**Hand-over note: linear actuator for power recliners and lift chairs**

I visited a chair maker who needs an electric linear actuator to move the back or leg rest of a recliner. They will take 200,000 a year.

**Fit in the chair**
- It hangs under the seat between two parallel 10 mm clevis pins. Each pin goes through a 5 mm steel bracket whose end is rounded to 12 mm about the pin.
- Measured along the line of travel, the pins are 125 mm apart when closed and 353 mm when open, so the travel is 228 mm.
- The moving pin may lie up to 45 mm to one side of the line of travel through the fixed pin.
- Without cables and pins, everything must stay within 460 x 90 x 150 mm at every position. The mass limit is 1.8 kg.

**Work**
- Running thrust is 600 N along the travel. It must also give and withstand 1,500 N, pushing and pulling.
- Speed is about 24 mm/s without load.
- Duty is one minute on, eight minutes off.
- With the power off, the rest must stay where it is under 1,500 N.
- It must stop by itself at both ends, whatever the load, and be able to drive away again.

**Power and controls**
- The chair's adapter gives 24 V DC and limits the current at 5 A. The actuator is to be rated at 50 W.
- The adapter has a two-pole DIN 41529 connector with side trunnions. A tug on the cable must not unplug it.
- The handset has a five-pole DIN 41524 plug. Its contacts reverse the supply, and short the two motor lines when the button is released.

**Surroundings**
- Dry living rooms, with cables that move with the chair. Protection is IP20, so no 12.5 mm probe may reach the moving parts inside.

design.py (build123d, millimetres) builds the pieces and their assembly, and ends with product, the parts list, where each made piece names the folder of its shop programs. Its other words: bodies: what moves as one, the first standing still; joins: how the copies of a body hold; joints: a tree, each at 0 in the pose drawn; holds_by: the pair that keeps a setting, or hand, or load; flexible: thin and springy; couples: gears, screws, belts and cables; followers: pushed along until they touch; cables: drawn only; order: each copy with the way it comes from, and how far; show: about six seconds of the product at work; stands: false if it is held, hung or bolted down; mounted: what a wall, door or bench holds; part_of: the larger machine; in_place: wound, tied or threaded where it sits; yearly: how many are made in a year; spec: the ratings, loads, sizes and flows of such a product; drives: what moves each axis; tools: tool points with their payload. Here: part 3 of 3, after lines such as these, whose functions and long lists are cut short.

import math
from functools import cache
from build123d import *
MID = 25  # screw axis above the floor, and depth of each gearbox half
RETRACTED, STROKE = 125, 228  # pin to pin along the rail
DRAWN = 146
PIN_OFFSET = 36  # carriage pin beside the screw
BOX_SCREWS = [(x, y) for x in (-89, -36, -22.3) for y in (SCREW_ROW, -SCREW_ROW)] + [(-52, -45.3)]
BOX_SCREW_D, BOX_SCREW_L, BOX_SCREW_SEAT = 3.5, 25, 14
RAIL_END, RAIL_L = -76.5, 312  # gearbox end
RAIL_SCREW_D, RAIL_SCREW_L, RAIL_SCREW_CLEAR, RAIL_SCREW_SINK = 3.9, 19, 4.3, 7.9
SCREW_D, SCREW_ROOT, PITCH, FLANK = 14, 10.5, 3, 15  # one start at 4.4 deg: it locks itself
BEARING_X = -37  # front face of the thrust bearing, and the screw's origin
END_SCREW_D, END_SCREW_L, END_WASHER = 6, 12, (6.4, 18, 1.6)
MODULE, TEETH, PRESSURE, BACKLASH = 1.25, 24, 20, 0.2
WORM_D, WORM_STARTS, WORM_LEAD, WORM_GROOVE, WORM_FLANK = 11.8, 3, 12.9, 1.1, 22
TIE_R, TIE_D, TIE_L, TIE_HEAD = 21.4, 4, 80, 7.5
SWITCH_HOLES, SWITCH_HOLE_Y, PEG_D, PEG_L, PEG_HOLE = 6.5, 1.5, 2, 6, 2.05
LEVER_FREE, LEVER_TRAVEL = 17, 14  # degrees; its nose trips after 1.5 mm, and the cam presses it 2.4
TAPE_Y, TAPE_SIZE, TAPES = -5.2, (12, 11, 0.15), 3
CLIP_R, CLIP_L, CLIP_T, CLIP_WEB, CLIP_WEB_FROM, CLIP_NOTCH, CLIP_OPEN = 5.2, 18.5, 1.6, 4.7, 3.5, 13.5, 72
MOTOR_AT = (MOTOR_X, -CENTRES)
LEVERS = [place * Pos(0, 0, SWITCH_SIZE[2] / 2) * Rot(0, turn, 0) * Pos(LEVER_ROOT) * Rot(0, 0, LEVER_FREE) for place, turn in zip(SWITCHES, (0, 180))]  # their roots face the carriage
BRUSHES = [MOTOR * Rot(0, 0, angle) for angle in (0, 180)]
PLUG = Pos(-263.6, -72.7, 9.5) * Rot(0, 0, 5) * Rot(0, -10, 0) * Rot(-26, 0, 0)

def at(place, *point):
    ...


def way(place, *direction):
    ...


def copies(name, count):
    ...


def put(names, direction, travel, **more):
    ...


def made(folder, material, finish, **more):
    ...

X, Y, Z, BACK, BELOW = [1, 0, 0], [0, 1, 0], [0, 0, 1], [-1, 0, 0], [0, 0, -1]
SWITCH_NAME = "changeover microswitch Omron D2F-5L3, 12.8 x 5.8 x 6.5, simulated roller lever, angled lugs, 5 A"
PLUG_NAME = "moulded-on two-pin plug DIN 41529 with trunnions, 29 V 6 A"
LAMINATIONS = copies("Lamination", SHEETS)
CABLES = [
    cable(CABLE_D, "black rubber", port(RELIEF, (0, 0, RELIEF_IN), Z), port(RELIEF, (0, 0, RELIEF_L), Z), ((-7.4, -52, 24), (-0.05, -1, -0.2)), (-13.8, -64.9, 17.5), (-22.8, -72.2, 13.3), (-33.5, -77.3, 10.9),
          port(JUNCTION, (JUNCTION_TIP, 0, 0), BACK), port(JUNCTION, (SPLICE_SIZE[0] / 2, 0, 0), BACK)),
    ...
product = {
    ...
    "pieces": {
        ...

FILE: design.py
        "Flux ring": made("flux_ring", "mild steel S235", "steel"),
        "Motor end plate": made("end_plate", "zinc", "zinc"),
        "Brush card": made("brush_card", "PBT-GF30 V0", "#c8b48a plastic"),
        "Brush terminal": made("brush_terminal", "brass C260", "brass"),
        "Brush spring": made("brush_spring", "stainless steel 304", "stainless steel"),
        "Lamination": made("lamination", "electrical steel M400-50A", "steel"),
        "Strain relief": made("strain_relief", "TPE", "black plastic"),
        "Cable junction": made("junction", "TPE", "#303033 plastic"),
        "Plug clip": made("plug_clip", "PA6", "#303033 plastic", flexible=True),
        "Cover screw": {"bought": f"TAPPING {BOX_SCREW_D}x{BOX_SCREW_L}"},
        "Retainer screw": {"bought": f"TAPPING {RAIL_SCREW_D}x{RAIL_SCREW_L}"},
        "Cap screw": {"bought": f"TAPPING {RAIL_SCREW_D}x{RAIL_SCREW_L}"},
        "Motor screw": {"bought": "ISO7045 M4x10"},
        "Card screw": {"bought": "ISO7045 M3x8"},
        "End screw": {"bought": f"ISO7045 M{END_SCREW_D}x{END_SCREW_L}", "finish": "blackened steel"},
        "Support washer": {"bought": "support washer DIN 988 S 12 x 18 x 1.2, hardened", "material": "spring steel", "finish": "blackened steel", "grams": 1.3},
        "End washer": {"bought": "large or penny washer ISO7093 M6, 18 x 1.6, zinc steel", "material": "steel", "finish": "zinc steel", "grams": 2.8},
        "Tie bolt": {"bought": f"countersunk cross-head screw ISO 7046 M{TIE_D} x {TIE_L}", "material": "steel", "finish": "blackened steel", "grams": 7,
                     "threads": [{"male": True, "d": TIE_D, "pitch": 0.7, "from": [0, 0, 25 - TIE_L], "to": [0, 0, -TIE_L]}]},
        **{f"{where} bearing {ring} ring": {"bought": f"BEARING {size}"} for where, size in (("Thrust", 6201), ("Front", 6901), ("Rear", 626)) for ring in ("inner", "outer")},
        "Motor magnet": {"bought": "ferrite Y30 arc magnet 47.7 x 38 x 32, radially magnetised, for the stator of a 24 V 50 W motor", "material": "ferrite", "finish": "dark grey", "grams": 33},
        "Armature winding": {"bought": "enamelled copper wire 0.4 mm, wound as a 24 V 50 W motor armature", "material": "copper", "finish": "copper", "grams": 60},
        "Slot insulation": {"bought": "epoxy resin powder for slot insulation, class B", "material": "resin", "finish": "#3f7d5a plastic", "grams": 3},
        "Commutator": {"bought": "hook commutator 18 x 10 x 13, 12 bars", "material": "copper", "finish": "copper", "grams": 12},
        "Brush": {"bought": "copper-graphite carbon brush 5 x 5 x 9 with top pigtail, 5 A", "material": "carbon graphite", "finish": "black", "grams": 0.9},
        "Capacitor": {"bought": "film capacitor 100 nF 100 V", "material": "pbt", "finish": "#d9a441 plastic", "grams": 0.3},
        "Thermal cut-out": {"bought": "bimetal motor protector 15 x 7 x 3.6, self-resetting, opens at 110 C or within 5 s at 10 A, 30 V DC", "material": "steel", "finish": "white plastic", "grams": 1.2},
        "Wave washer": {"bought": "wave spring washer for bearing 626, 18.6 x 15.3 x 0.25, 25 N", "material": "spring steel", "finish": "bright steel", "grams": 0.17, "flexible": True},
        "Tip bush": {"bought": "sintered bronze bush 5 x 9 x 8", "material": "sintered bronze SINT-A50, oil-soaked", "finish": "bronze", "grams": 2.3},
        "Limit switch": {"bought": SWITCH_NAME, "material": "pbt", "finish": "black plastic", "grams": 0.6},
        "Limit switch lever": {"bought": SWITCH_NAME, "material": "stainless steel", "finish": "stainless steel", "grams": 0.1},
        "Switch pin": {"bought": f"ISO2338 {PEG_D}x{PEG_L}"},
        "Diode": {"bought": "Schottky diode 3 A 100 V, 80 A surge, DO-15", "material": "epoxy", "finish": "black plastic", "grams": 0.4},
        "Wire tape": {"bought": "adhesive polyester tape, 12 wide", "material": "PET", "finish": "black plastic", "grams": 0.04},
        **{f"{where} {half}": {"bought": f"latching two-pole wire-to-wire {half}, 3 mm pitch, key {key}, 8 A", "material": "PA6", "finish": finish, "grams": 0.7}
           for where, key, finish in (("Motor", "A", "black plastic"), ("Harness", "B", "white plastic")) for half in ("socket", "plug")},
        "Splice": {"bought": "four crimp splices 10 A in heat-shrink sleeve", "material": "copper", "finish": "black rubber", "grams": 3},
        "Power plug": {"bought": PLUG_NAME, "material": "PVC", "finish": "#303033 plastic", "grams": 4},
        "Plug blade": {"bought": PLUG_NAME, "material": "brass", "finish": "nickel", "grams": 0.8},
        "Plug pin": {"bought": PLUG_NAME, "material": "brass", "finish": "nickel", "grams": 0.3},
        "Handset socket": {"bought": "moulded-on five-pin socket DIN 41524, 29 V 5 A", "material": "PVC", "finish": "#303033 plastic", "grams": 12},
        "Twist tie": {"bought": "plastic-coated twist tie", "material": "PVC", "finish": "black plastic", "grams": 0.2},
    },
    "bodies": {
        "frame": ["Gearbox body-1"],
        "carriage": ["Carriage-1"],
        "screw": ["Lead screw-1", "Worm wheel-1", "Support washer-1", "Thrust bearing inner ring-1", "End washer-1", "End screw-1"],
        "rotor": ["Worm shaft-1", "Commutator-1", "Slot insulation-1", "Armature winding-1", "Front bearing inner ring-1", "Rear bearing inner ring-1", *LAMINATIONS],
        "near lever": ["Limit switch lever-1"],
        "far lever": ["Limit switch lever-2"],
        "clip": ["Plug clip-1"],
    },
    "joins": [
        ["Thrust bearing inner ring-1", "Lead screw-1", "press"],
        ["End screw-1", "Lead screw-1", "glue"],  # thread locker, here and in the next line
        *[[name, "Motor end plate-1", "glue"] for name in copies("Motor screw", 2) + copies("Tie bolt", 2) + copies("Card screw", 2)],
        *[[name, "Worm shaft-1", "press"] for name in ("Commutator-1", "Front bearing inner ring-1", "Rear bearing inner ring-1", *LAMINATIONS)],
        ["Slot insulation-1", LAMINATIONS[0], "glue"],  # fused on to the whole stack
        ["Armature winding-1", "Slot insulation-1", "tie"],
        ["Armature winding-1", "Commutator-1", "weld"],  # fused under the hooks
        ["Front bearing outer ring-1", "Motor end plate-1", "press"],
        ["Tip bush-1", "Gearbox cover-1", "press"],
        ["Flux ring-1", "Motor can-1", "glue"],  # heat-cured epoxy, here and in the next line; one mandrel sets ring and magnets to depth
        *[[name, "Flux ring-1", "glue"] for name in copies("Motor magnet", 2)],
        *[[name, "Brush card-1", "glue"] for name in (*copies("Brush terminal", 2), "Capacitor-1", "Thermal cut-out-1")],
        *[[name, "Switch strip-1", "glue"] for name in (*copies("Switch pin", 4), *copies("Limit switch", 2), "Diode-3", "Diode-4", *copies("Wire tape", TAPES))],
        *[[f"{where} plug-1", f"{where} socket-1", "snap"] for where in ("Motor", "Harness")],
        *[[f"Diode-{k}", f"Limit switch-{k}", "solder"] for k in (1, 2)],
        ["Cable junction-1", "Splice-1", "overmould"],
    ],
    "joints": [
        {"name": "stroke", "type": "slide", "on": "frame", "moves": "carriage", "at": [-DRAWN, 0, MID], "axis": BACK, "range": [RETRACTED - DRAWN, RETRACTED + STROKE - DRAWN]},  # between the limit switches
        {"name": "screw", "type": "hinge", "on": "frame", "moves": "screw", "at": [BEARING_X, 0, MID], "axis": X},
        {"name": "rotor", "type": "hinge", "on": "frame", "moves": "rotor", "at": [*MOTOR_AT, 2 * MID], "axis": Z},
        *[{"name": f"{end} switch", "type": "hinge", "on": "frame", "moves": f"{end} lever", "at": at(place, 0, 0, 0), "axis": way(place, 0, 0, -1), "range": [0, LEVER_TRAVEL]} for end, place in zip(("near", "far"), LEVERS)],
        {"name": "clip", "type": "hinge", "on": "frame", "moves": "clip", "at": at(PLUG, 0, 0, 0), "axis": way(PLUG, 0, 0, 1), "range": [-CLIP_OPEN - 2, 4], "holds_by": "hand"},
    ],
    "couples": [
        {"follows": "screw", "drive": "stroke", "ratio": 360 / PITCH, "between": ["Lead screw-1", "Carriage-1"]},
        {"follows": "rotor", "drive": "screw", "ratio": TEETH / WORM_STARTS, "starts": WORM_STARTS, "between": ["Worm shaft-1", "Worm wheel-1"]},
    ],
    "followers": [{"joint": f"{end} switch", "between": [f"Limit switch lever-{k}", "Carriage-1"], "toward": -1} for k, end in ((1, "near"), (2, "far"))],
    # The motor gives 0.059 N m/A through 2.1 ohm: at 2.1 A, 0.107 N m is left after its own drag of 0.017. Greased (friction 0.08, and 0.06 in the fast worm mesh),
    # the worm stage passes 85% at 8 to 1, the screw 48% at its 3 mm lead and the slide 87%: 630 N at 19 mm/s.
    # The screw's lead angle, 4.4 deg, is under its friction angle, 4.7 deg running and 6 at rest, so no load drives it back, either way. With the rotor's drag,
    # 1500 N is still held at a friction of 0.06. The wheel's teeth carry 42 N rated and 105 N at the peak: 14 and 35 MPa at the root of a single tooth.
    # The armature drives the stroke through both couples above; its stator is both magnets, the flux ring and the can
    "drives": [{"joint": "stroke", "by": ["Motor magnet-1", "Armature winding-1"], "rated": 600, "peak": 1500, "speed": 24}],
    "tools": [{"on": "Carriage-1", "at": [-DRAWN, -PIN_OFFSET, MID], "payload_kg": 60}],
    "cables": CABLES,
    "order": [
        {"group": "stack", "steps": [{"put": LAMINATIONS[:1]}, *[put(name, Z, 2) for name in LAMINATIONS[1:]]]},  # the blanking punch locks the sheets together in the die
        {"group": "rotor", "steps": [
            {"put": ["Worm shaft-1"]}, put("Commutator-1", Z, 70), put("@stack", Z, 50),
            {"put": ["Slot insulation-1"], "in_place": "poured"},  # sprayed as powder and cured
            {"put": ["Armature winding-1"], "in_place": "wound"}, put(["Rear bearing inner ring-1", "Rear bearing outer ring-1"], Z, 10)]},
        {"group": "brush gear", "steps": [
            {"put": ["Brush card-1"]},
            *[put(f"{name}-{k + 1}", way(place, 1, 0, 0), 20) for name in ("Brush", "Brush spring") for k, place in enumerate(BRUSHES)],
            put(copies("Brush terminal", 2), Z, 12), put(["Capacitor-1", "Thermal cut-out-1"], Z, 10)]},
        {"group": "stator", "steps": [{"put": ["Motor can-1"]}, put("Flux ring-1", BELOW, 70), put(copies("Motor magnet", 2), BELOW, 70)]},
        {"group": "motor", "steps": [
            {"put": ["Motor end plate-1"]}, put(["Front bearing inner ring-1", "Front bearing outer ring-1"], Z, 10), put("@brush gear", Z, 25), put(copies("Card screw", 2), Z, 20),
            put("@rotor", Z, 75),  # the brushes are parked meanwhile
            put("Wave washer-1", Z, 10), put("@stator", Z, 80), put(copies("Tie bolt", 2), Z, 85)]},
        {"group": "spindle", "steps": [
            {"put": ["Lead screw-1"]}, put("Worm wheel-1", X, 40), put("Support washer-1", X, 15),
            put(["Thrust bearing inner ring-1", "Thrust bearing outer ring-1"], X, 12), put("End washer-1", X, 5), put("End screw-1", X, 15)]},
        {"group": "switches", "steps": [
            {"put": ["Switch strip-1"]}, put(copies("Switch pin", 4), Z, 5), *[put([f"Limit switch-{k}", f"Limit switch lever-{k}"], Z, 10) for k in (1, 2)],
            put(copies("Diode", 4), Z, 10), put(copies("Wire tape", TAPES), Z, 10)]},
        {"group": "track", "steps": [
            {"put": ["Rail-1"]}, put("@switches", X, RAIL_L + 5), put("Carriage-1", X, 100, aside={"Limit switch lever-1": [0, -2.8, 0]}), put("Rail retainer-1", X, 10), put(copies("Retainer screw", 3), X, 22),
            put("@spindle", X, 320, lead=PITCH, at=[BEARING_X, 0, MID]), put("Rail cover-1", BACK, RAIL_L + 5), put("End cap-1", BACK, 10), put(copies("Cap screw", 3), BACK, 25)]},
        {"group": "cover", "steps": [{"put": ["Gearbox cover-1"]}, put("Tip bush-1", Z, 30)]},
        {"put": ["Gearbox body-1"]}, put("@track", BELOW, 50),
        put("@motor", Z, 55, lead=WORM_LEAD, at=[*MOTOR_AT, MID]),  # the motor goes in straight, and only its shaft turns into mesh
        put(copies("Motor screw", 2), BELOW, 50), put("Motor socket-1", BELOW, 20), put("Motor plug-1", BELOW, 20),
        # The harness is made aside, with junction, plug, socket and strain relief injection-moulded on to its cables
        put("Splice-1", Z, 20), {"put": ["Cable junction-1"], "in_place": "poured"}, put(["Power plug-1", "Plug blade-1", "Plug pin-1"], Z, 20), put("Handset socket-1", Z, 20),
        put("Harness socket-1", BELOW, 20), put("Strain relief-1", BELOW, 15), put("Harness plug-1", BELOW, 20),
        put("@cover", BELOW, 30), put(copies("Cover screw", len(BOX_SCREWS)), BELOW, 40),
        put("Plug clip-1", way(PLUG, 0, -1, 0), 20), {"put": ["Twist tie-1"], "in_place": "tied"},
    ],
    "show": [{"move": {"stroke": RETRACTED - DRAWN}, "seconds": 0.8}, {"move": {"stroke": RETRACTED + STROKE - DRAWN}, "seconds": 3.5, "steady": True}, {"move": {"stroke": 0}, "seconds": 3, "steady": True}],
    "stands": False,
    "mounted": ["Gearbox body-1", "Gearbox cover-1"],  # in the chair it hangs on two pins, in the rear fork and in the carriage
    "part_of": "power recliner chair",
    "spec": {
        "grams": 1500,
        "size": [410, None, None], "volts": 24, "watts": 50, "ip": 20,
        "work": [{"drive": "stroke", "by": "motor", "out": "stroke", "travel": STROKE, "newtons": 600, "rated": 600}],  # rated at the carriage, after the gearing
        "loads": [{"on": "Carriage-1", "newtons": 1500, "way": direction, "at": [-DRAWN, -PIN_OFFSET, MID]} for direction in (X, BACK)],
    },
}
